Dear design office,

We run the assay benches of a regional public health laboratory service and are preparing a tender for a benchtop microplate stacker with a gripper. Today staff load washers and readers plate by plate. The stacker should feed plates singly from one pile to the instrument and collect the finished ones in a second pile. The framework covers about 400 machines a year.

Our plates follow ANSI/SLAS: 127.76 ± 0.5 mm by 85.48 mm, 14.35 mm high, up to 0.2 kg when full. Each pile must take at least 25 plates, or 5 kg, and one person must be able to carry a whole pile away in one go.

The instruments take the plate with its long side across the line from the stacker. Their trays hold its underside 75 to 110 mm above the bench and reach back 48 mm from its centre. The long edges are free over their middle 70 mm, with 8 mm of room outside them and 3 mm beneath. A plate should be on the tray within 12 s of the call, and the machine must know that it really has one. A power cut must drop neither a plate nor a pile.

Bench space is 520 mm in line with the instrument and 200 mm across. With both piles in place the machine may stand 700 mm high; without plates it may weigh 12.5 kg. It works indoors, beside staff, to IEC 61010-1. Mains voltage must stay outside the machine. Some instruments speak USB, others 9-pin serial.

We expect a maker with the trade's usual means: sheet metal, welding, machining and assembly in house, and suppliers for castings, printed parts, mouldings, gears, pressings, extrusions, rubber, springs and circuit boards.

Kind regards,
Laboratory equipment procurement

**Design reasoning**

**What the brief asks of each motion**

A full pile is 25 × 0.2 kg = 5 kg, or 49 N. A single plate weighs 2 N. So one motion is strong and slow, and the others are light. The plates vary by 1 mm in length, and whatever separates them must work at both limits. Staff reach in beside the machine, so a stalled drive must stay below the 150 N that IEC 61010-1 allows.

**Two piles in a row, fed from below**

Side by side, two magazines 153 mm wide need 306 mm, and the bench gives 200 mm. In line they stand 114 mm apart, and the machine is 180 mm wide over its lock slides.

A gripper that takes plates from the top would need about 25 × 14.35 = 359 mm of vertical travel, and a gantry over both piles. At 60 mm/s that stroke alone takes 6 s. I feed from below instead. A lift takes the pile's weight, dogs let one plate pass, and a carrier brings it out to a gripper with only 130 mm of travel.

**Separating one plate**

Each magazine foot has two dogs with a ledge 1 mm wide under a shoulder. A fixed ledge would bite more or less as the plate's length varies. Here the shoulder closes onto the flange's edge. An empty magazine has its shoulders 126 mm apart and the shortest plate is 127.26 mm, so the dog always follows the plate and the ledge bites its full width.

The pile's weight turns the dogs shut, so a magazine can be carried off full. To open them, the lift first raises the pile: its pads reach 51 mm above the deck, and the ledges lie at 46.5 mm. Rockers in the side walls then push the dogs' tails. Each rocker follows an eccentric with 6 mm of throw under the deck. One double-shaft NEMA 11 motor per station turns both eccentrics, the second through a 1:1 belt.

**Lifts that stay where they stop**

A belt lift would need a brake in a power cut. A 9.5 mm screw of 2.54 mm lead passes about 38% of the work, so it should not run back. The NEMA 23 motor is held to 0.4 A and about 0.14 N m: 2π × 0.14 × 0.38 / 0.00254 ≈ 132 N. I take 133 N as the stall force. That is 2.7 times the pile and 11% below 150 N, but a screw that passes 43% would reach the limit. So the force must be measured on run-in lifts, and the current lowered if it comes out too high. The rated force at 40 mm/s is 100 N. Two bushed guide rods keep the lifter square. A screwdriver slot in the motor shaft, reached through the skirt's floor, frees a lift by hand.

**A carrier that reaches past its rail**

The gripper lowers the plate where a rail would stand in its way. So the rail ends at the front, and its block sits 85 mm behind the nest's centre. The nest travels 290 mm from the input pile to the gripper; the stops allow 294 mm. The price is rail length at the rear, where the cover has a step to house it.

The plate's moment on the block is only 2 N × 0.085 m = 0.17 N m, which a 24 mm wide rail takes easily. The worst case is a lift that pushes up the front edge of a misplaced carrier: 133 N × 0.117 m = 15.6 N m, against about 28 N m rated. A NEMA 17 motor on a 20-tooth pulley gives 0.28 / 0.00637 = 44 N at standstill and about 20 N at speed. Moving 0.45 kg at 2 m/s² needs 0.9 N plus friction.

**Gripper: springs shut, motor opens**

Friction pads would depend on clamping force. Hooks 2.5 mm long under the plate's long edges carry it instead. One pinion moves two racks, so the fingers stay centred. The springs give 2.1 N each when shut and 3.4 N when open. The motor must overcome 6.8 N; 0.1 N m on a 5 mm pitch radius gives 20 N at stall and about 10 N at speed.

The head rides on a 9 mm rail on the front tower. Its 6 mm screw of 2 mm lead passes about 44% of the work and should hold without power. Head, bracket and plate weigh about 0.9 kg, so 9 N against 25 N rated.

**Making 400 a year**

- Parts that locate others are milled from 6061: deck, walls, carrier and gripper body. Inside corners suit 3 and 6 mm cutters. Dowels set the walls, the rail and the front tower.
- The rear and gripper covers, magazine walls and handles are folded 5052 sheet. The skirt and rear cover need corner reliefs.
- The front cover has a rounded bulge over the slide, so it is moulded in ABS, 2.8 mm thick with 1° of draft.
- The dogs come from their own extrusion. Four per machine at 70 mm make 112 m a year, and only ledge, shoulder, nose and tail are milled.
- Eccentrics and lock slides are acetal, which slides dry on metal.

Motors, lead screws, rails, belts, pulleys, bushes, bearings and sensors are bought.

**Wiring and control**

An external supply gives 24 V and 2.5 A, so mains stays outside. One board in the rear tower drives seven steppers and has USB and 9-pin serial. Two looms run through trays under the deck. A ten-core ribbon feeds the head in a loop that rolls at 17 mm radius and unplugs at both ends. A light barrier across the carrier's path and a sensor in the gripper confirm the plate.

**Assembly and service**

The deck is the base. Each station gets its cam drive and then its lift, raised from below. The lift's top bearing is pressed onto its screw first, with the motor shaft on an anvil, so the force passes no balls. It then slides into the deck's seat, and the motor is tightened once it is centred. Carrier, walls and towers follow from above. The head, covers and skirt complete the machine, and the magazines are built separately.

Replacing a lift nut costs a new bearing, because the nut can't pass it. Three leads must be unplugged and unclipped before the skirt comes off.

**Check against the brief**

- Single plates, 127.26 to 128.26 mm long: to be tested. The dogs follow either length, and magazine and nest are 128.5 mm long, but plates that stick together must be tried.
- Pile of 25 plates: met. The ledge lies 18.5 mm up in a 440 mm magazine, which leaves room for 29 plates unnested.
- Pile of 5 kg: met, 49 N against 100 N.
- Carrying a pile away: met, at 5 kg plus about 1.1 kg of magazine, by a folding handle and self-closing dogs.
- Tray height 75 to 110 mm: met. The finger tips reach from 66.5 to 196.5 mm.
- Tray reaching back 48 mm: met. With the idler at its outermost, 53.5 mm is free.
- Room round the plate: met. The blades span 62 mm and open to 5.1 mm outside the plate; the hooks are 0.8 mm thick. The blades' screw heads reach 8.2 mm out, but stay 12 mm above the plate.
- Delivery in 12 s: to be tested. At full speed the lift takes 1.3 s, dogs 0.6, carrier 2.3, slide 2.1 and fingers about 0.6, or 6.9 s. I expect 8 to 10 s with ramps and the lift waiting raised.
- Knowing that it has a plate: to be tested with clear plates. Two sensors look for one. Nothing senses a missing magazine.
- Power cut: to be tested. Screws hold the loads and springs shut the fingers.
- Bench space: met as drawn, 468 × 180 mm of 520 × 200 with the fingers open; the guard named below must fit in the rest. The external supply needs its own place.
- Height: met, 593 mm, or 624 mm with a handle raised, of 700.
- Mass: met as drawn, 10.9 kg of 12.5 without plates, which leaves 1.6 kg for shutter and guard.
- Mains outside, USB and serial: met.
- IEC 61010-1: missed on pressure. The stall force is 133 N by calculation and still to be measured, but a finger caught on one post's 1.7 × 18 mm lip sees 133 / 0.306 ≈ 435 N/cm² against the 50 allowed, until the driver reports the stall and the lift backs off. The bay is open, and there is no emergency stop beyond the power switch; the risk assessment must settle whether to add one. Before release the bay's front needs a shutter that opens only for the carrier, and an interlock that stops both lifts while the shutter is open or a magazine is missing. The model doesn't have the shutter or the interlock yet. The gripper works outside that shutter and misses too: its slide stalls at about 55 N, the moving weight adds 9 N, and a finger under one hook of 3.3 × 7 mm sees 64 / 0.231 ≈ 277 N/cm². So does the carrier: its 44 N on a 3 mm tray edge would need 29 mm of contact, more than a finger gives. Both need a guard round their paths, with an interlock that stops slide and carrier; this is still to be designed. Stability at a 10° tilt with both piles full has yet to be worked out.

design.py (build123d, millimetres) builds the pieces and their assembly, and ends with product, the parts list, where each made piece names the folder of its shop programs. Its other words: bodies: what moves as one, the first standing still; joins: how the copies of a body hold; joints: a tree, each at 0 in the pose drawn; after: joints that move first; holds_by: the pair that keeps a setting, or hand, or load; stops: copies that meet at the end of a range; couples: gears, screws, belts and cables; followers: pushed along until they touch; springs: their two ends; cables: drawn only; order: each copy with the way it comes from, and how far; show: about six seconds of the product at work; beside: lies by the product; in_place: wound, tied or threaded where it sits; yearly: how many are made in a year; spec: the ratings, loads, sizes and flows of such a product; drives: what moves each axis; tools: tool points with their payload; unit: two parts of one bought reducer or screw. Part 1 of 4:

FILE: design.py
"""Microplate stacker: two lifts, dog cams, a belt-driven carrier and a gripper on a vertical slide."""

import math
from functools import cache

from build123d import *


# Datum: the middle of the deck's top face. Names in _h are heights above it; x runs toward the gripper.
deck_z = 125
station_x = 57
stations = (-station_x, station_x)  # input, output
sides = (-1, 1)  # near, far
half_width = 82
tower_x = 116  # inner faces of the tower plates
tower_h = 212
gripper_x = 233
PITCH = {2.5: 0.45, 3: 0.5, 4: 0.7, 5: 0.8, 10: 1.5}
CLEAR = {2.5: 2.9, 3: 3.4, 4: 4.5, 5: 5.5}
COUNTERBORE = {2.5: 5, 3: 6, 4: 7.5, 5: 9}
COUNTERSINK = 2.24  # ISO 10642 head, in screw diameters
lead_in = 0.3
dowel_grip, bush_grip = 0.02, 0.03  # a dowel's hole is reamed so much under it; a sintered bush comes so much over its H7 seat
dowel_d, dowel_l, dowel_deep, dowel_slip, dowel_room = 3, 8, 5.5, 0.05, 3  # the frame's dowels, and the play and depth of what goes over them
lock_washer = {3: (3.1, 5.6, 1), 4: (4.1, 7, 1.2)}  # DIN 7980
standoff_d = {3: 4.2, 4: 7.1}  # flush-head clinch standoffs, and their holes
clinch_nut = {3: (4.2, 6.3, 1.5), 4: (5.4, 7.9, 2)}  # shank, body, height
corner_r = 3.2  # inside corners left by the 6 mm cutter
tight_r = 1.6  # and by the 3 mm cutter

# Motors: square, length, hole pitch, pilot, boss height, shaft, screws, depth of their threads or of the flange
nema23 = dict(size=56.4, length=41, holes=47.14, pilot=38.1, boss=1.6, shaft=6.35, m=4, deep=4.8)
nema17 = dict(size=42, length=34, holes=31, pilot=22, boss=2, shaft=5, m=3, deep=4.5)
nema14 = dict(size=35, length=28, holes=26, pilot=22, boss=2, shaft=5, m=3, deep=4)
nema11 = dict(size=28, length=28, holes=23, pilot=22, boss=2, shaft=5, m=2.5, deep=4)
pilot_play = 0.2
shaft_flat = 0.5

# Slotted optical switch
switch_l, switch_w, switch_tall, switch_ear = 24.5, 6.4, 10.8, 3
switch_holes, switch_fork, switch_gap, switch_root = 19, 12, 3.2, 3.3
flag_t = 1.6

# Skirt, legs and posts
sheet_t = 1.5
seam = 0.2
skirt_front, skirt_rear, skirt_notch_x = 138, -178, -155
skirt_low_h, skirt_notch_h, skirt_top_h, skirt_gap = -116, -47, -3, 0.5
motor_opening = 59  # the lift motors shed their heat through the floor
leg_d, leg_thread, leg_hole_d, leg_hole_z = 19, 12, 4, 4.5
end_chamfer, end_thread = 0.5, 10  # of posts and rods
foot_d, foot_t = 12, 1.5
legs = [(x, s * y) for x, y in ((-137, 65), (118, 56)) for s in sides]
post_d = 10
skirt_post_xs, skirt_post_y = (-121, 96), 56
skirt_posts = [(x, s * skirt_post_y) for x in skirt_post_xs for s in sides]
port_x = (skirt_rear + skirt_notch_x) / 2
jack_y, usb_y, serial_y = 62, -29, -61
jack_d = 8
serial_shell, usb_shell, port_holes, port_play = (9.4, 18.4), (10.9, 12), 25, 0.6  # DE-9 and USB type B panel sockets
jack_post = dict(d=2.845, pitch=0.635, across=4.75, high=4.5, thread=5)  # the DE-9's screw locks, 4-40 UNC

# Looms
loom_slot_x, loom_slot_y, loom_slot = -157.5, 57, (20, 38)
riser_corner = (124.5, 70.5)  # the deck's front corners are cut away, so that leads are laid in with their plugs on
barrier_lead_y, barrier_notch_w = 78.7, 3.4  # and its edges are notched
lead_channel_d, lead_channel_mouth, lead_channel_h = 2.4, 1.6, 5.5  # in each side wall, behind the rocker: the barrier's lead is pressed in past its lips
lead_pocket, lead_pocket_y = (6, 5), 80.2  # between that channel and the sensor
loom_tray, loom_tray_t, loom_tray_h, loom_tray_screw_h, loom_tray_access = (235, 20, 15), 1.5, -106, -97, 6.5
loom_tray_x, loom_tray_y = sum(skirt_post_xs) / 2, skirt_post_y - post_d / 2 - loom_tray[1] / 2
clip_w, clip_t, clip_land, loom_bore, lead_bore, head_bore = 8, 1, 3.5, 11, 3.2, 4.8  # P-clips; the looms' are latched, and open without a tool
loom_clip_at, hanger_clip_h, tower_clips = (57.5, 6.5), -40, ((-45, 120), (45, 165))  # their screws: y and height
head_clip_at, riser_clip_at, clip_thread = (63, 52), (58, 72), (3.8, 4.7)  # these hold the leads clear of the plate's exit; their blind holes, tapped and drilled
connector = (25, 9, 16)

# Deck
deck_t = 8
deck_y = half_width - sheet_t - seam
deck_rear, deck_front = skirt_rear + sheet_t + seam, skirt_front - sheet_t - seam
nose_x, nose_y = 175.5, (-30, 24)
window = (18, 22)
tail_slot = (14, 10)
return_notch = (6, 67.5)
deck_screw = (4, 16)

# Side walls and lock slides
wall_h, seat_h, rim_h = 42, 28, 33.5
pillar_y, wall_in_y, rim_y = 68, 77, 78.5
bay_l = 100  # between the pillars of one station
pocket_l, pocket_bevel = 112, 0.8
ramp_r, ramp_deep = 3, 1.5  # the cone that bevels the pocket's step; with the foot's bevels it seats a magazine from 2.5 aside
pillar_x = 111.5
wall_screws = [(x, 76) for x in (-pillar_x, 0, pillar_x)]
wall_dowel_y, tower_dowel = 70.5, (77.5, 13)  # the tower's: y and height
tie_y, tie_hs, upper_tie_h = 73.5, (17, 24.5), 37  # tower screws; the upper one, above the front plate's opening, takes the gripper's moment
locating_x, locating_y, locating_l, locating_deep, locating_nose = 52.5, 72.5, 10, 6, (1, 2)
barrier_xs, barrier_screw_h = (84, 104), 13
barrier_x = sum(barrier_xs) / 2
barrier_l, barrier_t, barrier_hs, barrier_beam_h = 25.4, 3.2, (9, 27), 24.5
barrier_face_y, barrier_y = 70, 79
slide_l, slide_t, slide_low_h, slide_top_h = 158, 8, 20, 53.5
slide_notch, slide_notch_h, slide_r = 38, 38.5, 5
slide_travel, slide_screw_x, slide_screw_h = 12, 63, 29.5
stud_x, stud_h, stud_out = -5.5, 46.5, 6
slide_screws = [stud_x + s * slide_screw_x - slide_travel / 2 for s in sides]
keyway_w, keyway_deep, groove_w = 9.5, 5, 8
slide_slot_w, slide_recess_w, slide_web = 5.2, 10.4, 4.4
slide_screw = dict(m=4, thread=4.5, shoulder=5, length=5, head=9, high=2.5)

# Rockers and dog cams
pivot_y, pivot_h, pivot_d, pivot_hole, pivot_nose = 72, 11, 3, 3.1, (1.5, 2.5)
rocker_l, rocker_w, rocker_t, rocker_lug = bay_l - 0.6, 20, 6, 8
finger_w, finger_t, finger_up = 8, 2, 22.5
tail_w, tail_t, tail_down = 10, 3.5, 45
rocker_window, rocker_channel = (8, 7), (5, 4.7)
spring_down, spring_seat_d, spring_seat = 6.5, 4.5, 3
rocker_spring = dict(wire=0.4, outer=4, coils=7, free=11, fitted=2 * spring_seat + wall_in_y - pivot_y - rocker_t / 2)
cam_y, cam_h, cam_d, cam_throw = 64, -30.5, 16, 6
cam_x, cam_l, cam_screw_at = -5.5, 15, 12.6
cam_flag_r, cam_flag_angle, cam_flag_t = 15.5, 60, 1.5  # in the beam only while the dogs are shut
cam_switch_x = cam_x + cam_l + cam_flag_t / 2
cam_belt_x, cam_motor_x = -51, -34
cam_shaft_d, cam_shaft_xs = 4.97, (-55, 11)
cam_bracket_t, cam_bracket_end, cam_bracket_cut = 2, 23, (-9, 67)
cam_screw_x, cam_screw_y, belt_adjust = 16, 59, 2
bearing_block_xs, bearing_block_w, bearing_block_screws = (-40.3, -5.7), 14, (-31, -13)
cam_flats = ((bearing_block_xs[0] - 1, cam_shaft_xs[0]), (cam_x + 1, cam_shaft_xs[1]))  # from the shoulder to the end
bush_d, bush_l = 8, 8

# Lifts
lift_stroke, lift_low_h, lift_drawn = 53, -2, (51.5, 0)  # pads at their lowest; how far each lift stands raised
post_x, post_y, post_size = 40.5, 38, (12, 18)
post_screw_y = 5
pad_size, pad_t, pad_x = (7.2, 14), 0.8, -0.9
lip_w, lip_up, lip_bevel = 3.2, 2, 1.5
lifter_t, lifter_low_h = 5, -69
lifter_notch_x, lifter_notch_y = 36, 27
post_l = lift_low_h - pad_t - lifter_low_h - lifter_t
rod_x, rod_y, rod_d, rod_thread = 23, 17, 7.92, 13
rod_seat_d, rod_seats = 7.95, (2, 3)  # depths in the motor plate and in the deck; they set the rods' spacing
lift_bush = dict(bore=8, outer=10, length=10, below=2)
motor_plate_h, motor_plate_t, motor_plate_y, motor_plate_arm_w = -71, 4, 30, 28
hanger_x, hanger_y, hanger_size = 53, 10, (8, 26)
hanger_lug, lug_screw = (9, 6), (62, 4.5)  # reach and thickness; a second screw, beside the rail, keeps the hanger from turning
lift_switch_hs = (-66.5, -12)
tab_end = 44.5
screw_d, screw_lead, journal_d = 9.5, 2.54, 5
journal_grip, journal_collar = 0.005, (7.5, 1)  # a k5 journal; its collar meets the bearing's inner ring only
nut = dict(body=15.9, flange=30, flange_t=4, length=11, circle=24)
bearing_d, bearing_t, bearing_seat, bearing_float = 16, 5, 16.01, 1  # 625 C3; it slides in its seat and stays clear of the floor, for the motor's bearings take the thrust

# Carrier, rail and belt
rail_y, rail_w, rail_t, rail_xs = -16, 24, 8.5, (-168, 172)  # MGW12
rail_pitch, rail_hole_x, rail_bore = 40, 47, (8, 4.5)
rail_holes = [rail_hole_x + k * rail_pitch for k in range(-5, 4)]
rail_screws = rail_holes[1::2]
rail_dowels = [(x, rail_y - rail_w / 2 - dowel_d / 2) for x in (-130, 125)]  # the rail is pushed against them
block = dict(length=46, width=40, top=14, low=3.4, holes=(15, 28), thread=3.6)
block_x = -85  # from the nest's middle
carrier_range = (rail_xs[0] + block["length"] / 2 - block_x + station_x, rail_xs[1] - block["length"] / 2 - block_x + station_x)
tray_h, tray_t, tray_y, tray_xs = 10, 3, 66.5, (-61, 46.5)
nest, ledge_y, ledge_up, nest_rim, nest_bevel = (86.2, 128.5), 50, 0.5, 4.5, 1.5  # for the ANSI/SLAS 1-2004 microplate, 85.48 x 127.76
web_x, post_window_x, tongue_y = 32, -51, 23
tail_x, tail_ys, riser_w = -97, (-36, 34), 5
carrier_hole = (0, 33, 4)
belt_y = 14.5  # where the stock idler clears the block, and the motor's screws the rail
belt_h, belt_w, belt_pitch = 5, 6, 2
pulley_teeth, pulley_d, pulley_flange_d, pulley_half, pulley_hub = 20, 12.22, 16, 3.6, 10.5
pulley_screw_at = -7
belt_back, belt_tooth = 0.63, 0.75
drive_x, drive_sunk, idler_x = -154, 3.5, 169
idler_w, idler_flange_d, idler_sleeve, idler_bore = 8.5, 18, 6, 3.05
idler_travel, idler_nut_room = (-4.5, 1.5), (6.8, 5.7, 4)  # back to fit the belt, out to tension it; the nut slides in a pocket
idler_groove = (8, 1.5)  # under the tray, for the head of the idler's screw
clamp_x, clamp_l, clamp_low_h = -80, 12, 1.5
clamp_y = belt_y + pulley_d / 2 + belt_back
clamp_face_y, clamp_ledge_h = clamp_y - belt_back - 0.1, 8.4  # the plate is drawn onto a ledge, with its ribs 0.65 deep between the belt's teeth
clamp_groove, clamp_groove_xs = (1.2, 0.7), range((belt_pitch - clamp_l) // 2, clamp_l // 2, belt_pitch)  # for GT2 teeth
clamp_body, clamp_screws, clamp_plate_t, clamp_plate_screws = (24, 8), (8.5, 28), 2.5, (3, 11)
clamp_arm_t, carrier_flag_y, carrier_flag_h = 2.5, 46, 5
carrier_switch_x = clamp_x - station_x
rear_bar_t, rear_bar_y, rear_bar_tall, rear_bar_screws = 12.5, 76, 13, (-172.5, 44)
rear_bar_notch = (5, 7)  # over the motor's rear screws
stop_t, stop_ys, stop_top_h, stop_screws, stop_r = 3.5, (-30, -2), 9, (-23, -9), 2

# Towers
rear_plate_t, front_plate_t, front_plate_y = 3, 6, 80.4
opening_y, rear_opening_h, front_opening_h = 68.5, 20, 30
strip_w, strip_t, strip_y, strip_hs = 18, 2.5, 39.5, (41, 208)
spare_hole = (-22.5, 138)  # y and height
cover_y, cover_low_h, cover_return = 83.5, -3, 15
punch_gap = (10, 62)  # where the brake's punch passes the top return
rear_cover_x, step_x, step_h, step_lap = -164, -182, 61, 12
rear_cover_screws = [(y, 204) for y in (-75, 0, 75)] + [(y, 115) for y in (-75, 75)]
step_screw_y, step_screw_h = 69, 7
vent_count, vent_pitch, vent_size, vent_h = 21, 7.4, (3.5, 31), 189
cap_x, cap_ys, cap_d, cap_hole = -149, (-19, -43), 21, 16
lamp_h, lamp_d = 111, 6
power_switch_at, power_switch_cut = (-171.5, -40), (8.8, 13.5)
front_wall, draft = 2.8, 1
shoulder_x, bulge_root, bulge_x = 30, (37.5, 57), 58  # from the tower plate's face
shoulder_r, bulge_r, crown_r = 4, 15, 2
front_cover_screws = [(s * 74.5, h) for s in sides for h in (53, 122, 191)]
boss_d, insert_hole, insert_l, boss_rib = 7, 4, 6, 1.4
slot_w, slot_top_h = 22, 159

# Controller board
board_size, board_r, board_t, board_h, standoff_l = (130, 150), 3, 1.6, 120, 10
board_holes = [(s * strip_y, t * 70) for s in sides for t in (-1, 0, 1)]
board_x = -tower_x - standoff_l
motor_plugs = ("output cams", "input cams", "fingers", "gripper slide", "carrier", "input lift", "output lift")
sensor_plugs = ("carrier home", "finger home", "far barrier", "grip sensor", "input limit", "output limit", "slide home", "near barrier", "input home", "output home", "input cam home", "output cam home")
plugs = {
    **{name: (-52.5 + 17.5 * k, -60) for k, name in enumerate(motor_plugs)},
    **{name: (-55 + 22 * (k // 2) + 8 * (k % 2) - 4, 24 + 12 * (k % 2)) for k, name in enumerate(sensor_plugs)},
    "supply": (-55, 56), "power switch": (-42, 56), "lamp": (15, 67), "usb": (38, 58), "serial": (55, 58),
}

# Gripper slide
slide_range = (-92, 38)
z_rail_w, z_rail_t, z_rail_hs, z_rail_bore = 9, 6.5, (38, 208), (6, 3.5)  # MGN9
z_rail_holes = range(53, 200, 20)
z_rail_screws = z_rail_holes[::2]
z_dowel, z_dowel_deep, z_dowel_hs = (2.5, 6), 4.5, (48, 198)  # the rail is pushed against them
z_dowel_y = -(z_rail_w + z_dowel[0]) / 2
z_block = dict(length=29, width=20, top=10, low=2, holes=(10, 15), thread=3)
z_block_h, z_stop_y = 151, 8
z_stop_h = z_block_h + slide_range[0] - z_block["length"] / 2 - 2.75  # the block lands on an M3 cap head
z_face_x = tower_x + front_plate_t
z_screw_x, z_screw_d, z_screw_lead, z_screw_end_h = 152.5, 6, 2, 32
z_nut = dict(thread=10, length=8, flange=14, flange_t=5)
shelf_h, shelf_t, shelf_y, shelf_cut = 178, 3, 15.5, (16.1, 16)  # the cut's round corners lie outside the carriage's path
mount_y, mount_leg, mount_screw_hs, mount_hs = 24, 10, (163, 191), (158, 196)
z_switch_y, z_switch_h, z_flag_x = -25, 146, 127
arm_w, arm_top_h, arm_flange_t, arm_low_h, arm_end = 20, 118.5, 6.5, 104, 213.5
carriage_t, carriage_w, carriage_top_h, root_h, root_end = 5.5, 25, 161, 133, 161
flag_tall = 8

# The head's cable: a high-flex ribbon, 10 cores at 0.635, clamped at both ends of a loop that rolls at 28 times its thickness
ribbon_t, ribbon_squeeze, ribbon_x, ribbon_h, ribbon_way = 0.6, 0.1, 142.2, 108.7, (7, 1.3)  # its open channel in the arm takes a fold
ribbon_cover_t, ribbon_cover_end, ribbon_cover_h = 1.2, 198, 117.5
ribbon_cover_screws = [(x, 114.5) for x in (162, 190)]
ribbon_seat_y = arm_w / 2 - ribbon_cover_t
loop_h, loop_guide, loop_guide_y, loop_guide_hs = 137, (30, 25, 3), 46, (48, 150)  # the loop's middle; the angle that backs its fixed leg
loop_guide_screws = [(19.5, h) for h in (90, 104)]
loop_face_y = loop_guide_y - loop_guide[2]
ribbon_clamp_x, ribbon_clamp_h, tower_connector_h = 132, 85, 62.5

# Gripper head, from the middle of its underside
head_h = 56
body_x, body_y, body_step, body_tall, body_top_x = 37, 30, 17.5, 25, 35.5
head_cover_t, head_cover_top = 1.2, 56
head_screw_x, head_screw_z = 32, 21.3
leg_xs, leg_seat = (-34, -26), 1.5
rack_y, rack_z, rack_d, rack_bore, rack_end = 7.5, 8, 5.96, 6, -30
rack_spigot, spigot_play, rack_teeth_xs, module, pinion_teeth = 4, 0.03, (-10, 5), 0.5, 20
pinion_w, pinion_z, pinion_screw_at, backlash, pinion_room = 11, 5, 8.5, 0.05, 12
finger_travel, finger_bar_t, finger_bar_ys, finger_bar_w = 5, 5, (-28, 16), 12
rack_pin_d, rack_pin_bore = 2, 1.2  # a spring pin through finger bar and spigot clocks the rack's teeth and flag
guide_y, guide_bore, guide_spring_bore, guide_head_bore, guide_land = -24, 4.3, 6.2, 7.5, 20
guide_screw = dict(m=3, thread=4, shoulder=4, length=50, head=7, high=3)
finger_spring = dict(wire=0.5, outer=5.6, coils=16, free=38, fitted=guide_screw["length"] - guide_land)
blade_t, blade_y, blade_top, blade_low, blade_r = 0.8, 31, 13.5, -22.5, 6
prong_w, blade_cut, hook, blade_screw_y = 7, -16.5, 2.5, 12
finger_switch_x, finger_flag = 24, (2, 16)
grip_sensor_x = -22.5
head_pocket, head_connector = (36, 7, 10), (-1.5, 23.5)

# Magazines, from the middle of the foot's underside
magazines = ((-372, -66), (-305, -240))  # on the bench behind the machine
magazine_tall, magazine_t, magazine_return = 440, 2, 14.5
guide_x, foot_in_y, wall_back = 43.35, 64.25, 0.3  # milled guides in the foot lead a plate past the walls' lower edges, which stand back
wall_x, wall_y = guide_x + wall_back + magazine_t, foot_in_y + wall_back + magazine_t  # outside of the walls
guide_bevels, lug_ys = (2, 0.5), (52, 62)  # below and above
foot_tall, foot_y, foot_x, foot_bar_t, foot_arch = 45, 76.5, 47.5, 8, 4
foot_bar_y, foot_bar_bevel, locating_hole = 75.8, 1.2, 3.5
foot_bar_lead, foot_block_lead = 1.5, 0.8  # bevels of the lower outer edges
foot_notch_x, foot_notch = 31.5, (7, 2.5)
foot_rebate_z, foot_screw_z, foot_screw_xs, wall_standoff_l = 25, 38, (-33, 0, 33), 6
foot_bar_screws = [(s * 71, z) for s in sides for z in (20, 38)]
foot_bar_hole = (23, 24, 3.2)  # y, z and diameter
sight_zs, sight_size = (126, 229, 332), (8, 52)
dog_y, dog_z, dog_l, dog_pin_l, dog_hole_deep = 68, 10.5, 70, 20, 9
dog_room_y, dog_room_z, dog_spring_up, dog_spring_seat, dog_finger_slot = 72.5, 27.5, 5, 2.5, (10, 8.5)
# Each dog closes until its shoulder meets the edge of the lowest plate's flange, 127.76 +-0.5 long to ANSI/SLAS, wherever that lies between the guides.
# The ledge then bites its full width; as the flange stands 1.27 or more proud, the noses stay clear of the body of the plate below.
dog_gap, dog_ledge, dog_ledge_z, dog_land = 124, 1, 8, 0.8  # between the noses of an empty magazine; nose, shoulder and tail have milled lands
dog_nose, dog_tail = dog_gap / 2 - dog_y, dog_room_y - dog_y
dog_shoulder = dog_nose + dog_ledge
dog_step = [(dog_shoulder, dog_ledge_z + dog_land), (dog_shoulder, dog_ledge_z), (dog_nose, dog_ledge_z), (dog_nose, dog_ledge_z - dog_land)]
dog_belly = [(-2.4, 4.6, 1), (-3, 1.5, 1), (-3, -1.4, 1), (2.2, -7.5, 0.4), (3.7, -7.5, 0.4)]
dog_stop = [(dog_tail, -6 - dog_land), (dog_tail, -6)]
dog_back = [(3, 1.6, 1), (0.5, 3.2, 1), (0.5, 6.8, 0.4), (-2.9, 11.2, 0.4), (-3.6, 11.2, 0.4)]  # from its top a ramp leads the flange onto the ledge
dog_spring = dict(wire=0.25, outer=3.5, coils=6, free=8, fitted=6.5)  # so light that an empty plate slides down between the noses
handle_z, handle_w, handle_t, handle_reach, handle_gap = 405, 15, 3, 64, 0.5  # with its bumpers it clears the magazine seated behind it
bumper_y, bumper_d, bumper_t = 53, 12, 2
tie_reach, tie_end, tie_screw_xs = 50, -16, (-23, -33)
supply_at, supply_size = (-400, 60), (110, 50, 32)
hank_at, hank_size, hank_waist, hank_turn, hank_tie = (-258, -30), (42, 14), 2.5, -32, (8.5, 16.5)

WAYS = {"+X": (1, 0, 0), "-X": (-1, 0, 0), "+Y": (0, 1, 0), "-Y": (0, -1, 0), "+Z": (0, 0, 1), "-Z": (0, 0, -1)}
outward = dict(zip(sides, ("-Y", "+Y")))
DOWN = (Align.CENTER, Align.CENTER, Align.MAX)
UP = (Align.CENTER, Align.CENTER, Align.MIN)
CUT = Mode.SUBTRACT


def at(x, y, z, way="+Z", across=None):
    """A place whose own z points this way, and its x across."""
    return Location(Plane((x, y, z), x_dir=WAYS[across or ("+Y" if "X" in way else "+X")], z_dir=WAYS[way]))


def square(pitch_x, pitch_y=None):
    return [(a * pitch_x / 2, b * (pitch_y or pitch_x) / 2) for a in sides for b in sides]


def circle_of(d, count, first=0):
    return [(d / 2 * math.cos(a), d / 2 * math.sin(a)) for a in (math.radians(first + 360 * k / count) for k in range(count))]


def outline(points):
    """A face from corners (u, v) or (u, v, radius)."""
    corners, runs = [Vector(*p[:2]) for p in points], []
    for k, point in enumerate(points):
        here, r = corners[k], point[2] if len(point) > 2 else 0
        back, on = (corners[k - 1] - here).normalized(), (corners[(k + 1) % len(points)] - here).normalized()
        half = math.radians(back.get_angle(on)) / 2
        runs.append([here + back * r / math.tan(half), here + (back + on).normalized() * (r / math.sin(half) - r), here + on * r / math.tan(half)] if r else [here])
    edges = []
    for run, after in zip(runs, runs[1:] + runs[:1]):
        if len(run) == 3:
            edges.append(Edge.make_three_point_arc(*run))
        if (after[0] - run[-1]).length > 1e-6:
            edges.append(Edge.make_line(run[-1], after[0]))
    face = Face(Wire(edges))
    return face if face.normal_at().Z > 0 else -face


def bent(points, t):
    """The section of a sheet that lies to the left of a line of square corners, bent at an inside radius of t."""
    ways = [(Vector(*b) - Vector(*a)).normalized() for a, b in zip(points, points[1:])]
    lefts = [Vector(-w.Y, w.X) * t for w in ways]
    turns = [a.cross(b).Z > 0 for a, b in zip(ways, ways[1:])]
    shifts = [lefts[0], *(a + b for a, b in zip(lefts, lefts[1:])), lefts[-1]]
    right = [(*p, r) for p, r in zip(points, [0, *(2 * t if left else t for left in turns), 0])]
    left = [(p[0] + s.X, p[1] + s.Y, r) for p, s, r in zip(points, shifts, [0, *(t if left else 2 * t for left in turns), 0])]
    return outline(right + left[::-1])


def prism(face, axis, start, end, mode=Mode.ADD):
    """Extrudes a face along an axis; it is drawn in (y, z), (x, z) or (x, y)."""
    plane = {"X": Plane.YZ.offset(start), "Y": Plane.XZ.offset(-start), "Z": Plane.XY.offset(start)}[axis]
    extrude(plane * face, amount=end - start, dir=WAYS["+" + axis], mode=mode)


def panel(us, vs, r=0):
    (u0, u1), (v0, v1) = sorted(us), sorted(vs)
    return outline([(u0, v0, r), (u1, v0, r), (u1, v1, r), (u0, v1, r)])


def about(middle, size):
    return middle - size / 2, middle + size / 2


def slot(u, v, size_u, size_v):
    return panel(about(u, size_u), about(v, size_v), min(size_u, size_v) / 2)


def cuboid(xs, ys, zs, mode=Mode.ADD):
    prism(panel(xs, ys), "Z", *sorted(zs), mode)


def round_bar(d, start, end, mode=Mode.ADD):
    with Locations((0, 0, min(start, end))):
        Cylinder(d / 2, abs(end - start), align=UP, mode=mode)


def turned(profile):
    """Revolves corners (radius, z) about z."""
    revolve(Plane.XZ * outline(profile), Axis.Z)


def holes(places, d, depth, point=None):
    """Holes that go in against each place's z; a blind one may end in a drill's point of this angle."""
    with Locations(*places):
        Cylinder(d / 2, depth, align=DOWN, mode=CUT)
    if point:
        with Locations(*[p * Pos(0, 0, -depth) for p in places]):
            Cone(0, d / 2, d / 2 / math.tan(math.radians(point / 2)), align=DOWN, mode=CUT)


def tapped(places, m, depth):
    """Blind threads, drilled three pitches deeper."""
    holes(places, m, depth)
    holes(places, m - PITCH[m], depth + 3 * PITCH[m], point=140)


def mouths(places, d, wide):
    with Locations(*places):
        Cone(d / 2, wide / 2, (wide - d) / 2, align=DOWN, mode=CUT)


def countersunk(places, m, depth):
    holes(places, CLEAR[m], depth)
    mouths(places, CLEAR[m], COUNTERSINK * m)


def counterbored(places, m, depth, sunk=None):
    holes(places, CLEAR[m], depth)
    holes(places, COUNTERBORE[m], sunk or m + 0.2)


def seats(places, d, depth):
    """Reamed holes with a lead-in."""
    holes(places, d, depth)
    mouths(places, d, d + 2 * lead_in)


def reamed(places, d, depth):
    """Blind holes for dowels, drilled deeper than the reamer goes."""
    holes(places, d, depth)
    holes(places, round((d - 0.2) * 20) / 20, depth + 0.6, point=140)


def both_ends(d, length, m_top, m_low, deep):
    """A round bar along z with a thread in each end; the top one is so deep."""
    turned([(0, 0), (d / 2 - end_chamfer, 0), (d / 2, end_chamfer), (d / 2, length - end_chamfer), (d / 2 - end_chamfer, length), (0, length)])
    tapped([at(0, 0, length)], m_top, deep)
    if m_low:
        tapped([at(0, 0, 0, "-Z")], m_low, end_thread)


# ---- Base


def make_deck():
    with BuildPart() as deck:
        notch = about(-tower_x - rear_plate_t - sheet_t / 2, return_notch[0] + 0.5)  # for the rear cover's returns
        edge = [(deck_rear, deck_y, 2), (notch[0], deck_y), (notch[0], return_notch[1], corner_r), (notch[1], return_notch[1], corner_r), (notch[1], deck_y),
                (riser_corner[0], deck_y, 1), (*riser_corner, corner_r), (deck_front, riser_corner[1], 2)]
        nose = [(deck_front, nose_y[1], corner_r), (nose_x, nose_y[1], 8), (nose_x, 0), (rail_xs[1], 0, tight_r), (rail_xs[1], nose_y[0]), (deck_front, nose_y[0], corner_r)]
        prism(outline(edge + nose + [(p[0], -p[1], *p[2:]) for p in edge[::-1]]), "Z", -deck_t, 0)
        for x in stations:
            for dx, y in square(2 * post_x, 2 * post_y):
                prism(panel(about(x + dx, window[0]), about(y, window[1]), corner_r), "Z", -deck_t, 0, CUT)
            for s in sides:
                prism(panel(about(x, tail_slot[0]), about(s * pivot_y, tail_slot[1]), corner_r), "Z", -deck_t, 0, CUT)
                prism(slot(x + s * cam_screw_x, cam_screw_y, CLEAR[4], CLEAR[4] + belt_adjust), "Z", -deck_t, 0, CUT)
        for s in sides:
            prism(panel(about(loom_slot_x, loom_slot[0]), about(s * loom_slot_y, loom_slot[1]), corner_r), "Z", -deck_t, 0, CUT)
            prism(panel(about(barrier_x, barrier_notch_w), (s * (barrier_lead_y - lead_channel_d / 2), s * cover_y), barrier_notch_w / 2), "Z", -deck_t, 0, CUT)
        holes([at(drive_x, belt_y, 0)], nema17["pilot"] + pilot_play, deck_t)
        counterbored([at(drive_x + dx, belt_y + dy, 0) for dx, dy in square(nema17["holes"])], 3, deck_t, sunk=drive_sunk)
        # The idler slides on the nose, outside the covers, to tension the belt
        middle, travel = idler_x + sum(idler_travel) / 2, idler_travel[1] - idler_travel[0]
        prism(slot(middle, belt_y, travel + CLEAR[3], CLEAR[3]), "Z", -deck_t, 0, CUT)
        prism(slot(middle, belt_y, travel + idler_nut_room[0], idler_nut_room[1]), "Z", -deck_t, idler_nut_room[2] - deck_t, CUT)
        counterbored([at(x, y, 0) for x, y in legs], 5, deck_t)
        counterbored([at(x, y, 0) for x, y in skirt_posts], 4, deck_t)
        countersunk([at(x + dx, y, 0) for x in stations for dx, y in ((-rod_x, rod_y), (rod_x, rod_y), (hanger_x, hanger_y))], 4, deck_t)
        counterbored([at(x + lug_screw[0], lug_screw[1], 0) for x in stations], 3, deck_t)
        countersunk([at(x + dx, -cam_y, 0) for x in stations for dx in bearing_block_screws], 4, deck_t)
        holes([at(x, s * y, 0) for x, y in wall_screws for s in sides], CLEAR[4], deck_t)
        holes([at(x, rail_y, 0) for x in rail_screws], 4, deck_t)
        holes([at(carrier_switch_x, carrier_flag_y + s * switch_holes / 2, 0) for s in sides], 3, deck_t)
        holes([at(x + cam_switch_x + s * switch_holes / 2, -cam_y, 0) for x in stations for s in sides], 3, deck_t)
        holes([at(rear_bar_screws[0], s * rear_bar_screws[1], 0) for s in sides], 3, deck_t)
        reamed([at(x, y, 0) for x, y in rail_dowels + square(2 * pillar_x, 2 * wall_dowel_y)], dowel_d - dowel_grip, dowel_deep)
        seats([at(x + s * rod_x, rod_y, -deck_t, "-Z") for x in stations for s in sides], rod_seat_d, rod_seats[1])
        seats([at(x, 0, -deck_t, "-Z") for x in stations], bearing_seat, bearing_t + bearing_float)
        tapped([at(rail_xs[1], y, -deck_t / 2, "+X") for y in stop_screws], 3, 8)
    return deck.part


def make_leg():
    with BuildPart() as leg:
        both_ends(leg_d, deck_z - deck_t - foot_t, 5, None, leg_thread)
        holes([at(leg_d / 2, 0, leg_hole_z, "+X")], leg_hole_d, leg_d)  # for a tommy bar
    return leg.part


def make_skirt_post():
    with BuildPart() as post:
        both_ends(post_d, -deck_t - skirt_low_h - sheet_t, 4, 4, end_thread)
        holes([at(0, post_d / 2, loom_tray_screw_h - skirt_low_h - sheet_t, "+Y")], 3, post_d)
    return post.part


def make_loom_tray():
    """A channel, whose flange at +y is screwed to the skirt posts through holes in the other."""
    (length, w, tall), t = loom_tray, loom_tray_t
    with BuildPart() as tray:
        cuboid(about(0, length), about(0, w), (0, tall))
        cuboid(about(0, length), about(0, w - 2 * t), (t, tall), CUT)
        for s, d in zip(sides, (loom_tray_access, CLEAR[3])):
            holes([at(x - loom_tray_x, s * w / 2, loom_tray_screw_h - loom_tray_h, outward[s]) for x in skirt_post_xs], d, t)
    return tray.part


def make_skirt():
    t, tall, notch = sheet_t, skirt_top_h - skirt_low_h, skirt_notch_h - skirt_low_h
    with BuildPart() as skirt:
        ends = [(skirt_rear, tall), (skirt_rear, notch), (skirt_notch_x, notch), (skirt_notch_x, 0), (skirt_front, 0), (skirt_front, tall)]
        prism(bent(ends, t), "Y", -deck_y, deck_y)
        cuboid((skirt_notch_x + 2 * t, skirt_front - 2 * t), (-half_width, half_width), (0, t), CUT)
        prism(bent([(-half_width, tall), (-half_width, 0), (half_width, 0), (half_width, tall)], t), "X", skirt_notch_x + 2 * t, skirt_front - 2 * t)
        for s in sides:
            cuboid((skirt_notch_x, skirt_front), (s * (half_width - t), s * half_width), (2 * t, tall))
            cuboid((skirt_rear, skirt_notch_x), (s * (half_width - t), s * half_width), (notch, tall))
            for xs in ((skirt_notch_x, skirt_notch_x + 2 * t), (skirt_front - 2 * t, skirt_front)):
                cuboid(xs, (s * (half_width - 2 * t), s * half_width), (0, 2 * t), CUT)  # corner relief
        cuboid((deck_front, skirt_front), (nose_y[0] - corner_r, nose_y[1] + corner_r), (-deck_t - 0.5 - skirt_low_h, tall), CUT)
        for x in stations:
            prism(panel(about(x, motor_opening), about(0, motor_opening), 4), "Z", 0, t, CUT)
        holes([at(x, y, t) for x, y in legs], leg_d + 1, t)
        holes([at(x, y, t) for x, y in skirt_posts], CLEAR[4], t)
        holes([at(port_x, jack_y, notch + t)], jack_d + 0.2, t)
        for y, shell in ((serial_y, serial_shell), (usb_y, usb_shell)):
            prism(panel(about(port_x, shell[0] + port_play), about(y, shell[1] + port_play), 1), "Z", notch, notch + t, CUT)
            holes([at(port_x, y + s * port_holes / 2, notch + t) for s in sides], 3.2, t)
    return skirt.part


@cache
def side_wall():
    """What both walls share, drawn on the far side."""
    with BuildPart() as wall:
        lip_y, lip_h = half_width - sheet_t, skirt_top_h + skirt_gap  # hangs over the deck's edge, down to the skirt
        prism(outline([(pillar_y, 0), (lip_y, 0), (lip_y, lip_h), (half_width, lip_h), (half_width, wall_h), (pillar_y, wall_h)]), "X", -tower_x, tower_x)
        for x in stations:
            cuboid(about(x, bay_l), (pillar_y, wall_in_y), (0, wall_h), CUT)
            prism(panel(about(x, pocket_l), (0, wall_in_y), corner_r), "Z", seat_h, wall_h, CUT)
            mouth, step = panel(about(x, pocket_l), (0, rim_y), corner_r), panel(about(x, pocket_l - 2 * seam - 2 * ramp_deep), (0, rim_y - seam - ramp_deep), ramp_r - ramp_deep)
            prism(mouth, "Z", rim_h, wall_h, CUT)
            extrude(Plane.XY.offset(wall_h - pocket_bevel) * mouth, amount=pocket_bevel, taper=-45, mode=CUT)
            extrude(Plane.XY.offset(rim_h - ramp_deep) * step, amount=ramp_deep, taper=-45, mode=CUT)
        prism(panel(about(barrier_x, barrier_l + 0.2), (barrier_hs[0] - 0.5, barrier_hs[1] + 0.5), tight_r), "Y", wall_in_y, barrier_y, CUT)
        prism(panel(about(barrier_x, lead_pocket[0]), (lead_channel_h, lead_channel_h + lead_pocket[1]), tight_r), "Y", wall_in_y, lead_pocket_y, CUT)
        holes([at(barrier_x, barrier_lead_y, 0, "-Z")], lead_channel_d, lead_channel_h)
        cuboid(about(barrier_x, lead_channel_mouth), (wall_in_y, barrier_lead_y), (0, lead_channel_h), CUT)
        cuboid((-station_x, station_x), (pillar_y, pivot_y + pivot_hole / 2), about(pivot_h, pivot_hole + 0.2), CUT)  # backs the rod's middle
        holes([at(x, wall_in_y, pivot_h - spring_down, "-Y") for x in stations], spring_seat_d, spring_seat)
        holes([at(x, half_width, slide_screw_h, "+Y") for x in slide_screws], 4, half_width - wall_in_y)
        countersunk([at(x, half_width, barrier_screw_h, "+Y") for x in barrier_xs], 3, half_width - barrier_y)
        pillar_l = tower_x - station_x - bay_l / 2
        for s, way in zip(sides, ("-X", "+X")):
            seats([at(s * tower_x, pivot_y, pivot_h, way)], pivot_hole, pillar_l)
            holes([at(s * tower_x, tie_y, h, way) for h in tie_hs], 3, pillar_l)
        holes([at(tower_x, tie_y, upper_tie_h, "+X")], 3, pillar_l)
        tapped([at(x, y, 0, "-Z") for x, y in wall_screws], 4, 7.5)
        reamed([at(s * (station_x - locating_x), locating_y, seat_h) for s in sides], dowel_d - dowel_grip, locating_deep)
        # A hole and a slot go over the deck's dowels
        reamed([at(pillar_x, wall_dowel_y, 0, "-Z")], dowel_d + dowel_slip, dowel_room)
        prism(slot(-pillar_x, wall_dowel_y, dowel_d + 1, dowel_d + dowel_slip), "Z", 0, dowel_room, CUT)
    return wall.part


def make_far_wall():
    with BuildPart() as wall:
        add(side_wall())
        reamed([at(tower_x, *tower_dowel, "+X")], dowel_d - dowel_grip, dowel_deep)
    return wall.part


def make_near_wall():
    with BuildPart() as wall:
        add(side_wall())
        mirror(about=Plane.XZ, mode=Mode.REPLACE)
    return wall.part


def make_lock_slide():
    """Its inner face is y = 0. The magazines' studs drop through the keyways into the grooves."""
    with BuildPart() as slide:
        half = [(slide_l / 2, slide_low_h, slide_r), (slide_l / 2, slide_top_h, slide_r), (slide_notch / 2, slide_top_h, slide_r), (slide_notch / 2, slide_notch_h, slide_r)]
        prism(outline(half + [(-x, h, r) for x, h, r in half[::-1]]), "Y", 0, slide_t)
        for s in sides:
            prism(slot(s * slide_screw_x, slide_screw_h, slide_travel + slide_slot_w - 0.2, slide_slot_w), "Y", 0, slide_t, CUT)
            prism(slot(s * slide_screw_x, slide_screw_h, slide_travel + slide_recess_w, slide_recess_w), "Y", slide_web, slide_t, CUT)
            prism(slot(s * station_x, stud_h, slide_travel * 2 + groove_w, groove_w), "Y", 0, keyway_deep, CUT)
            cuboid(about(s * station_x, keyway_w), (0, keyway_deep), (stud_h, slide_top_h), CUT)
    return slide.part


def make_rocker():
    """About its pivot; y points to the wall."""
    back = rocker_t / 2
    with BuildPart() as rocker:
        cuboid(about(0, rocker_l), (-back, back), about(0, rocker_w))
        for w, reach, ys in ((finger_w, finger_up, (back - finger_t, back)), (tail_w, -tail_down, (-back, tail_t - back))):
            root = math.copysign(rocker_w / 2, reach)
            half = [(w, 0, 0), (w, root, 0), (w / 2, root, tight_r), (w / 2, reach, 1)]
            prism(outline(half + [(-x, z, r) for x, z, r in half[::-1]]), "Y", *ys)
        prism(panel(about(0, rocker_l - 2 * rocker_lug), about(0, rocker_channel[0]), tight_r), "Y", back - rocker_channel[1], back, CUT)
        prism(panel(about(0, rocker_window[0]), about(0.5, rocker_window[1]), tight_r), "Y", -back, back, CUT)
        holes([at(0, back, -spring_down, "+Y")], spring_seat_d, spring_seat)
        seats([at(s * rocker_l / 2, 0, 0, way) for s, way in zip(sides, ("-X", "+X"))], pivot_hole, rocker_lug + tight_r)  # through the channel's round corners
    return rocker.part


def make_pivot_rod():
    """Its pointed ends pick up the rockers' holes."""
    end, (tip, taper) = tower_x - 0.4, pivot_nose
    with BuildPart() as rod:
        half = [(pivot_d / 2, end - taper), (tip / 2, end), (0, end)]
        turned(half + [(r, -z) for r, z in half[::-1]])
    return rod.part


def coil(spring):
    with BuildPart() as tube:
        round_bar(spring["outer"], 0, spring["fitted"])
        round_bar(spring["outer"] - 2 * spring["wire"], 0, spring["fitted"], CUT)
    return tube.part


def make_rocker_spring():
    return coil(rocker_spring)


# ---- Dog cams


def make_cam():
    """About its shaft; the eccentric stands off toward +x, and the home flag points toward +y."""
    with BuildPart() as cam:
        with BuildSketch(Plane.XY.offset(cam_l)) as flag:
            with BuildLine():
                rim = CenterArc((0, 0), cam_flag_r, 90 - cam_flag_angle / 2, cam_flag_angle)
                Polyline(rim @ 1, (0, 0), rim @ 0)
            make_face()
            with Locations((cam_throw / 2, 0)):
                Circle(cam_d / 2)
            fillet(flag.vertices().filter_by_position(Axis.Y, 1, cam_d / 2), corner_r)
        extrude(amount=cam_flag_t)
        with Locations((cam_throw / 2, 0)):
            round_bar(cam_d, 0, cam_l)
        seats([at(0, 0, 0, "-Z")], nema11["shaft"], cam_l + cam_flag_t)
        holes([at((cam_d + cam_throw) / 2, 0, cam_screw_at, "+X")], 3, (cam_d + cam_throw) / 2)
    return cam.part


def make_camshaft():
    with BuildPart() as shaft:
        r, (start, end) = cam_shaft_d / 2, cam_shaft_xs
        turned([(0, start), (r - lead_in, start), (r, start + lead_in), (r, end - lead_in), (r - lead_in, end), (0, end)])
        for zs in cam_flats:
            cuboid((nema11["shaft"] / 2 - shaft_flat, r), (-r, r), zs, CUT)
    return shaft.part


def motor_face(motor, place, depth):
    """The pilot and screw holes for a stepper."""
    holes([place], motor["pilot"] + pilot_play, depth)
    holes([place * Pos(x, y) for x, y in square(motor["holes"])], CLEAR[motor["m"]], depth)


def make_cam_bracket():
    t, half = cam_bracket_t, nema11["size"] / 2 + 1
    with BuildPart() as bracket:
        prism(bent([(cam_bracket_end, -deck_t), (cam_motor_x - t, -deck_t), (cam_motor_x - t, cam_h - half)], t), "Y", cam_y - half, cam_y + half)
        prism(panel((cam_bracket_cut[0], 2 * cam_bracket_end), (cam_bracket_cut[1], 2 * cam_y), 2), "Z", -deck_t - t, -deck_t, CUT)
        motor_face(nema11, at(cam_motor_x, cam_y, cam_h, "+X"), t)
        holes([at(s * cam_screw_x, cam_screw_y, -deck_t) for s in sides], clinch_nut[4][0], t)
    return bracket.part


def make_bearing_block():
    with BuildPart() as bearing:
        cuboid(bearing_block_xs, about(0, bearing_block_w), (cam_h - bearing_block_w / 2, -deck_t))
        seats([at(x, 0, cam_h, way) for x, way in zip(bearing_block_xs, ("-X", "+X"))], bush_d, bearing_block_xs[1] - bearing_block_xs[0] - 1)
        tapped([at(x, 0, -deck_t) for x in bearing_block_screws], 4, 10)
    return bearing.part

# ---- Lifts


def make_motor_plate():
    """The switches' leads go down on one side of the hanger's arm, and a lift post's screw on the other."""
    y, end, (near, far) = motor_plate_y, hanger_x + hanger_size[0] / 2 + 2, about(hanger_y, motor_plate_arm_w)
    with BuildPart() as plate:
        prism(outline([(*corner, 3) for corner in ((-y, -y), (y, -y), (y, near), (end, near), (end, far), (y, far), (y, y), (-y, y))]), "Z", -motor_plate_t, 0)
        holes([at(0, 0, 0)], nema23["pilot"] + pilot_play + 0.1, motor_plate_t)
        holes([at(x, y, 0) for x, y in square(nema23["holes"])], 4, motor_plate_t)
        countersunk([at(s * rod_x, rod_y, -motor_plate_t, "-Z") for s in sides], 3, motor_plate_t)
        seats([at(s * rod_x, rod_y, 0) for s in sides], rod_seat_d, rod_seats[0])
        holes([at(hanger_x, hanger_y, 0)], CLEAR[4], motor_plate_t)
    return plate.part


def make_guide_rod():
    with BuildPart() as rod:
        both_ends(rod_d, sum(rod_seats) - deck_t - motor_plate_h, 4, 3, rod_thread)
    return rod.part


def make_hanger():
    tall, (t, w), (home_h, limit_h) = -deck_t - motor_plate_h, hanger_size, lift_switch_hs
    on_face = lambda s, h: at(-t / 2, s * switch_holes / 2, h - motor_plate_h, "-X")
    with BuildPart() as hanger:
        cuboid(about(0, t), about(0, w), (0, tall))
        cuboid((t / 2, t / 2 + hanger_lug[0]), about(0, w), (tall - hanger_lug[1], tall))
        tapped([at(0, 0, tall), at(0, 0, 0, "-Z")], 4, 10)
        holes([at(lug_screw[0] - hanger_x, lug_screw[1] - hanger_y, tall)], 3, hanger_lug[1])
        holes([*(on_face(s, home_h) for s in sides), on_face(-1, hanger_clip_h)], 3, t)
        tapped([on_face(s, limit_h) for s in sides], 3, 6.5)
    return hanger.part


def make_lifter_plate():
    x, y = post_x + post_size[0] / 2, post_y + post_size[1] / 2
    arm_x, arm_y = x - post_size[0] - 4, y - post_size[1] - 2
    quarter = [(lifter_notch_x, arm_y, corner_r), (x, arm_y, 1), (x, y, 1), (arm_x, y, 1), (arm_x, lifter_notch_y, corner_r)]
    half = quarter + [(-u, v, r) for u, v, r in quarter[::-1]]
    low, high = about(hanger_y, flag_t)
    tab = [(lifter_notch_x, low, tight_r), (tab_end, low, 0), (tab_end, high, 0), (lifter_notch_x, high, tight_r)]  # trips both switches
    with BuildPart() as plate:
        prism(outline(tab + half + [(-u, -v, r) for u, v, r in half]), "Z", 0, lifter_t)
        holes([at(0, 0, lifter_t)], nut["body"] + 0.1, lifter_t)
        countersunk([at(u, v, lifter_t) for u, v in circle_of(nut["circle"], 3, 90)], 3, lifter_t)
        seats([at(s * rod_x, rod_y, lifter_t) for s in sides], lift_bush["outer"], lifter_t)
        holes([at(u, v + s * post_screw_y, lifter_t) for u, v in square(2 * post_x, 2 * post_y) for s in sides], CLEAR[3], lifter_t)
    return plate.part


def make_lift_post():
    x = post_size[0] / 2
    with BuildPart() as post:
        top = post_l + pad_t + lip_up  # the bevelled lip centres the plate
        prism(outline([(-x, 0), (x, 0), (x, top), (x - lip_w + lip_bevel, top), (x - lip_w, top - lip_bevel), (x - lip_w, post_l), (-x, post_l)]), "Y", *about(0, post_size[1]))
        tapped([at(0, s * post_screw_y, 0, "-Z") for s in sides], 3, 8)
    return post.part


def make_lift_pad():
    with BuildPart() as pad:
        prism(panel(about(0, pad_size[0]), about(0, pad_size[1]), 1), "Z", 0, pad_t)
    return pad.part


# ---- Carrier


def make_carrier():
    floor = tray_h + tray_t
    tail_h = block["top"]
    with BuildPart() as carrier:
        half = [(web_x, ledge_y, corner_r), (tray_xs[1], ledge_y, 1), (tray_xs[1], tray_y, 1), (tray_xs[0], tray_y, 8)]
        prism(outline(half + [(x, -y, r) for x, y, r in half[::-1]]), "Z", tray_h, floor)
        for s in sides:
            prism(panel((-tray_xs[1], tray_xs[1]), (s * ledge_y, s * tray_y), 1), "Z", floor, floor + nest_rim)
            prism(panel((post_window_x, -web_x), (s * tongue_y, s * ledge_y), corner_r), "Z", tray_h, floor, CUT)  # for the lift posts and the rear prongs
        room = panel(about(0, nest[0]), about(0, nest[1]), tight_r)
        prism(room, "Z", floor + ledge_up, floor + nest_rim, CUT)
        extrude(Plane.XY.offset(floor + nest_rim - nest_bevel) * room, amount=nest_bevel, taper=-45, mode=CUT)  # leads a plate in
        cuboid((tray_xs[0], web_x), about(belt_y, idler_groove[0]), (tray_h, tray_h + idler_groove[1]), CUT)
        cuboid((tray_xs[0], tray_xs[0] + riser_w), tail_ys, (floor, tail_h + tray_t))
        prism(outline([(tail_x, tail_ys[0], 4), (tray_xs[0], tail_ys[0]), (tray_xs[0], tail_ys[1]), (tail_x, tail_ys[1], 4)]), "Z", tail_h, tail_h + tray_t)
        holes([at(*carrier_hole[:2], floor)], carrier_hole[2] + 0.5, tray_t)
        countersunk([at(block_x + x, rail_y + y, tail_h + tray_t) for x, y in square(*block["holes"])], 3, tray_t)
        countersunk([at(clamp_x + s * clamp_screws[0], clamp_screws[1], tail_h + tray_t) for s in sides], 3, tray_t)
    return carrier.part


def make_belt_clamp():
    top, front = block["top"], clamp_y + clamp_body[1] + 2.5
    with BuildPart() as clamp:
        wide, narrow = clamp_body[0] / 2, clamp_l / 2
        half = [(narrow, clamp_y), (narrow, clamp_y + 2.5, tight_r), (wide, clamp_y + 2.5), (wide, front), (narrow, front)]
        prism(outline(half + [(-p[0], *p[1:]) for p in half[::-1]]), "Z", clamp_low_h, top)
        cuboid(about(0, clamp_l), (clamp_face_y, clamp_y), (clamp_ledge_h, top))
        arm = [(wide, clamp_screws[1], 0), (wide, front, 0), (narrow, front, tight_r), (narrow, carrier_flag_y, 0)]
        prism(outline(arm + [(-x, y, r) for x, y, r in arm[::-1]]), "Z", top - clamp_arm_t, top)
        cuboid(about(0, clamp_l), about(carrier_flag_y, flag_t), (carrier_flag_h, top))  # home flag
        tapped([at(s * clamp_screws[0], clamp_screws[1], top) for s in sides], 3, 7)
        tapped([at(s * clamp_plate_screws[0], clamp_face_y, clamp_plate_screws[1], "-Y") for s in sides], 2.5, 7)
    return clamp.part


def make_clamp_plate():
    """The tops of its ribs are y = 0; six of the belt's teeth lie in its grooves."""
    hs = (clamp_low_h, block["top"] - seam)
    with BuildPart() as plate:
        cuboid(about(0, clamp_l), (-clamp_plate_t, 0), hs)
        for x in clamp_groove_xs:
            cuboid(about(x, clamp_groove[0]), (-clamp_groove[1], 0), hs, CUT)
        holes([at(s * clamp_plate_screws[0], 0, clamp_plate_screws[1], "+Y") for s in sides], CLEAR[2.5], clamp_plate_t)
    return plate.part


def make_rear_bar():
    """Stops the carrier, and takes the looms' clips and the rear cover's lower screws."""
    back = rail_xs[0] - rear_bar_t
    with BuildPart() as bar:
        cuboid((back, rail_xs[0]), (-rear_bar_y, rear_bar_y), (0, rear_bar_tall))
        for s in sides:
            cuboid((rail_xs[0] - rear_bar_notch[0], rail_xs[0]), about(belt_y + s * nema17["holes"] / 2, rear_bar_notch[1]), (0, rear_bar_tall), CUT)
        tapped([at(rail_xs[0], s * loom_clip_at[0], loom_clip_at[1], "+X") for s in sides], 3, 6)
        holes([at(rear_bar_screws[0], s * rear_bar_screws[1], rear_bar_tall) for s in sides], CLEAR[3], rear_bar_tall)
        holes([at(back, s * step_screw_y, step_screw_h, "-X") for s in sides], 4, rear_bar_t)
    return bar.part


def make_end_stop():
    with BuildPart() as stop:
        prism(panel(stop_ys, (-deck_t, stop_top_h), stop_r), "X", 0, stop_t)
        countersunk([at(stop_t, y, -deck_t / 2, "+X") for y in stop_screws], 3, stop_t)
    return stop.part


# ---- Towers


def tower_outline(y, top, opening_h):
    half = [(opening_y, opening_h, corner_r), (opening_y, 0, 0), (y, 0, 0), (y, top, 1)]
    return outline(half + [(-u, v, r) for u, v, r in half[::-1]])


def make_rear_plate():
    """Its inner face is x = 0."""
    with BuildPart() as plate:
        prism(tower_outline(half_width, tower_h - 1, rear_opening_h), "X", -rear_plate_t, 0)
        countersunk([at(0, y, h, "+X") for y, h in rear_cover_screws], 3, rear_plate_t)
        countersunk([at(-rear_plate_t, s * tie_y, h, "-X") for s in sides for h in tie_hs], 3, rear_plate_t)
        holes([at(0, y, board_h + v, "+X") for y, v in board_holes], standoff_d[3], rear_plate_t)
    return plate.part


def make_front_plate():
    """Its inner face is x = 0."""
    t = front_plate_t
    with BuildPart() as plate:
        prism(tower_outline(front_plate_y, tower_h - front_wall - 0.4, front_opening_h), "X", 0, t)
        counterbored([at(0, y, h, "-X") for y, h in front_cover_screws], 3, t)
        counterbored([at(0, s * mount_y, h, "-X") for s in sides for h in mount_screw_hs], 4, t)
        holes([at(t, s * tie_y, h, "+X") for s in sides for h in (*tie_hs, upper_tie_h)], CLEAR[3], t)
        holes([at(t, 0, h, "+X") for h in z_rail_screws], 3, t)
        holes([at(t, z_switch_y + s * switch_holes / 2, z_switch_h, "+X") for s in sides], 3, t)
        holes([at(t, y, h, "+X") for y, h in (*tower_clips, *loop_guide_screws, (z_stop_y, z_stop_h))], 3, t)
        blind = [at(t, *head_clip_at, "+X"), *(at(t, s * riser_clip_at[0], riser_clip_at[1], "+X") for s in sides)]
        holes(blind, 3, clip_thread[0])
        holes(blind, 3 - PITCH[3], clip_thread[1], point=140)
        holes([at(t, *spare_hole, "+X")], 4, t)
        reamed([at(t, z_dowel_y, h, "+X") for h in z_dowel_hs], z_dowel[0] - dowel_grip, z_dowel_deep)
        prism(slot(tower_dowel[0], 0, dowel_d + dowel_slip, 2 * (tower_dowel[1] + dowel_d)), "X", 0, dowel_room, CUT)  # comes down over the far wall's dowel
    return plate.part


def make_loop_guide():
    """An angle about its corner: the leg along x lies on the tower plate, the leg along y backs the ribbon."""
    (foot, back, t), (low, top) = loop_guide, loop_guide_hs
    with BuildPart() as guide:
        prism(outline([(0, 0), (foot, 0), (foot, t), (t, t), (t, back), (0, back)]), "Z", 0, top - low)
        holes([at(loop_guide_y - y, 0, h - low, "-Y") for y, h in loop_guide_screws], CLEAR[3], t)
        holes([at(0, ribbon_clamp_x - z_face_x, ribbon_clamp_h - low, "-X")], 3, t)
    return guide.part


def make_guide_strip():
    with BuildPart() as strip:
        prism(panel(about(0, strip_w), strip_hs, 2), "X", 0, strip_t)
    return strip.part


def make_rear_cover():
    t, edge, y = sheet_t, -tower_x - rear_plate_t, cover_y
    back_h, top_y, return_h = step_h + t, cover_y - sheet_t - seam, tower_h - cover_return
    with BuildPart() as cover:
        plan = [(edge, y - cover_return), (edge, y), (rear_cover_x, y), (rear_cover_x, -y), (edge, -y), (edge, cover_return - y)]
        prism(bent(plan, t), "Z", cover_low_h, tower_h)
        cuboid((rear_cover_x, rear_cover_x + 2 * t), (-y, y), (cover_low_h, back_h), CUT)
        cuboid((rear_cover_x, rear_cover_x + 2 * t), (-y, y), (tower_h - 2 * t, tower_h), CUT)
        cuboid((edge - 2 * t - t / 2, edge), (-y, y), (return_h - t, tower_h), CUT)
        prism(bent([(edge, tower_h), (rear_cover_x, tower_h), (rear_cover_x, back_h)], t), "Y", 2 * t - y, y - 2 * t)
        cuboid((edge - 2 * t, edge), (-y, y), (tower_h - t, tower_h), CUT)
        prism(bent([(edge, return_h), (edge, tower_h), (rear_cover_x + 2 * t, tower_h)], t), "Y", -top_y, top_y)
        for s in sides:
            cuboid((edge - 2 * t, edge), (s * punch_gap[0], s * punch_gap[1]), (return_h, tower_h), CUT)
            cuboid((edge - 2 * t, edge), (s * (punch_gap[0] + t), s * (punch_gap[1] - t)), (tower_h - t, tower_h))
            ys = sorted((s * (y - t), s * y))
            prism(outline([(edge - 3 * t, return_h), (edge, return_h), (edge, tower_h, 2 * t), (edge - 3 * t, tower_h)]), "Y", *ys)
            prism(outline([(step_x, cover_low_h), (rear_cover_x + 2 * t, cover_low_h), (rear_cover_x + 2 * t, step_h), (step_x, step_h, 2 * t)]), "Y", *ys)
        with BuildSketch(Plane.YZ.offset(rear_cover_x)) as vents:
            with Locations((0, vent_h)), GridLocations(vent_pitch, 0, vent_count, 1):
                SlotOverall(vent_size[1], vent_size[0], rotation=90)
        extrude(vents.sketch, amount=t, mode=CUT)
        holes([at(cap_x, v, tower_h) for v in cap_ys], cap_hole, t)
        holes([at(rear_cover_x, 0, lamp_h, "-X")], lamp_d, t)
        holes([at(edge, v, h, "+X") for v, h in rear_cover_screws], clinch_nut[3][0], t)
    return cover.part
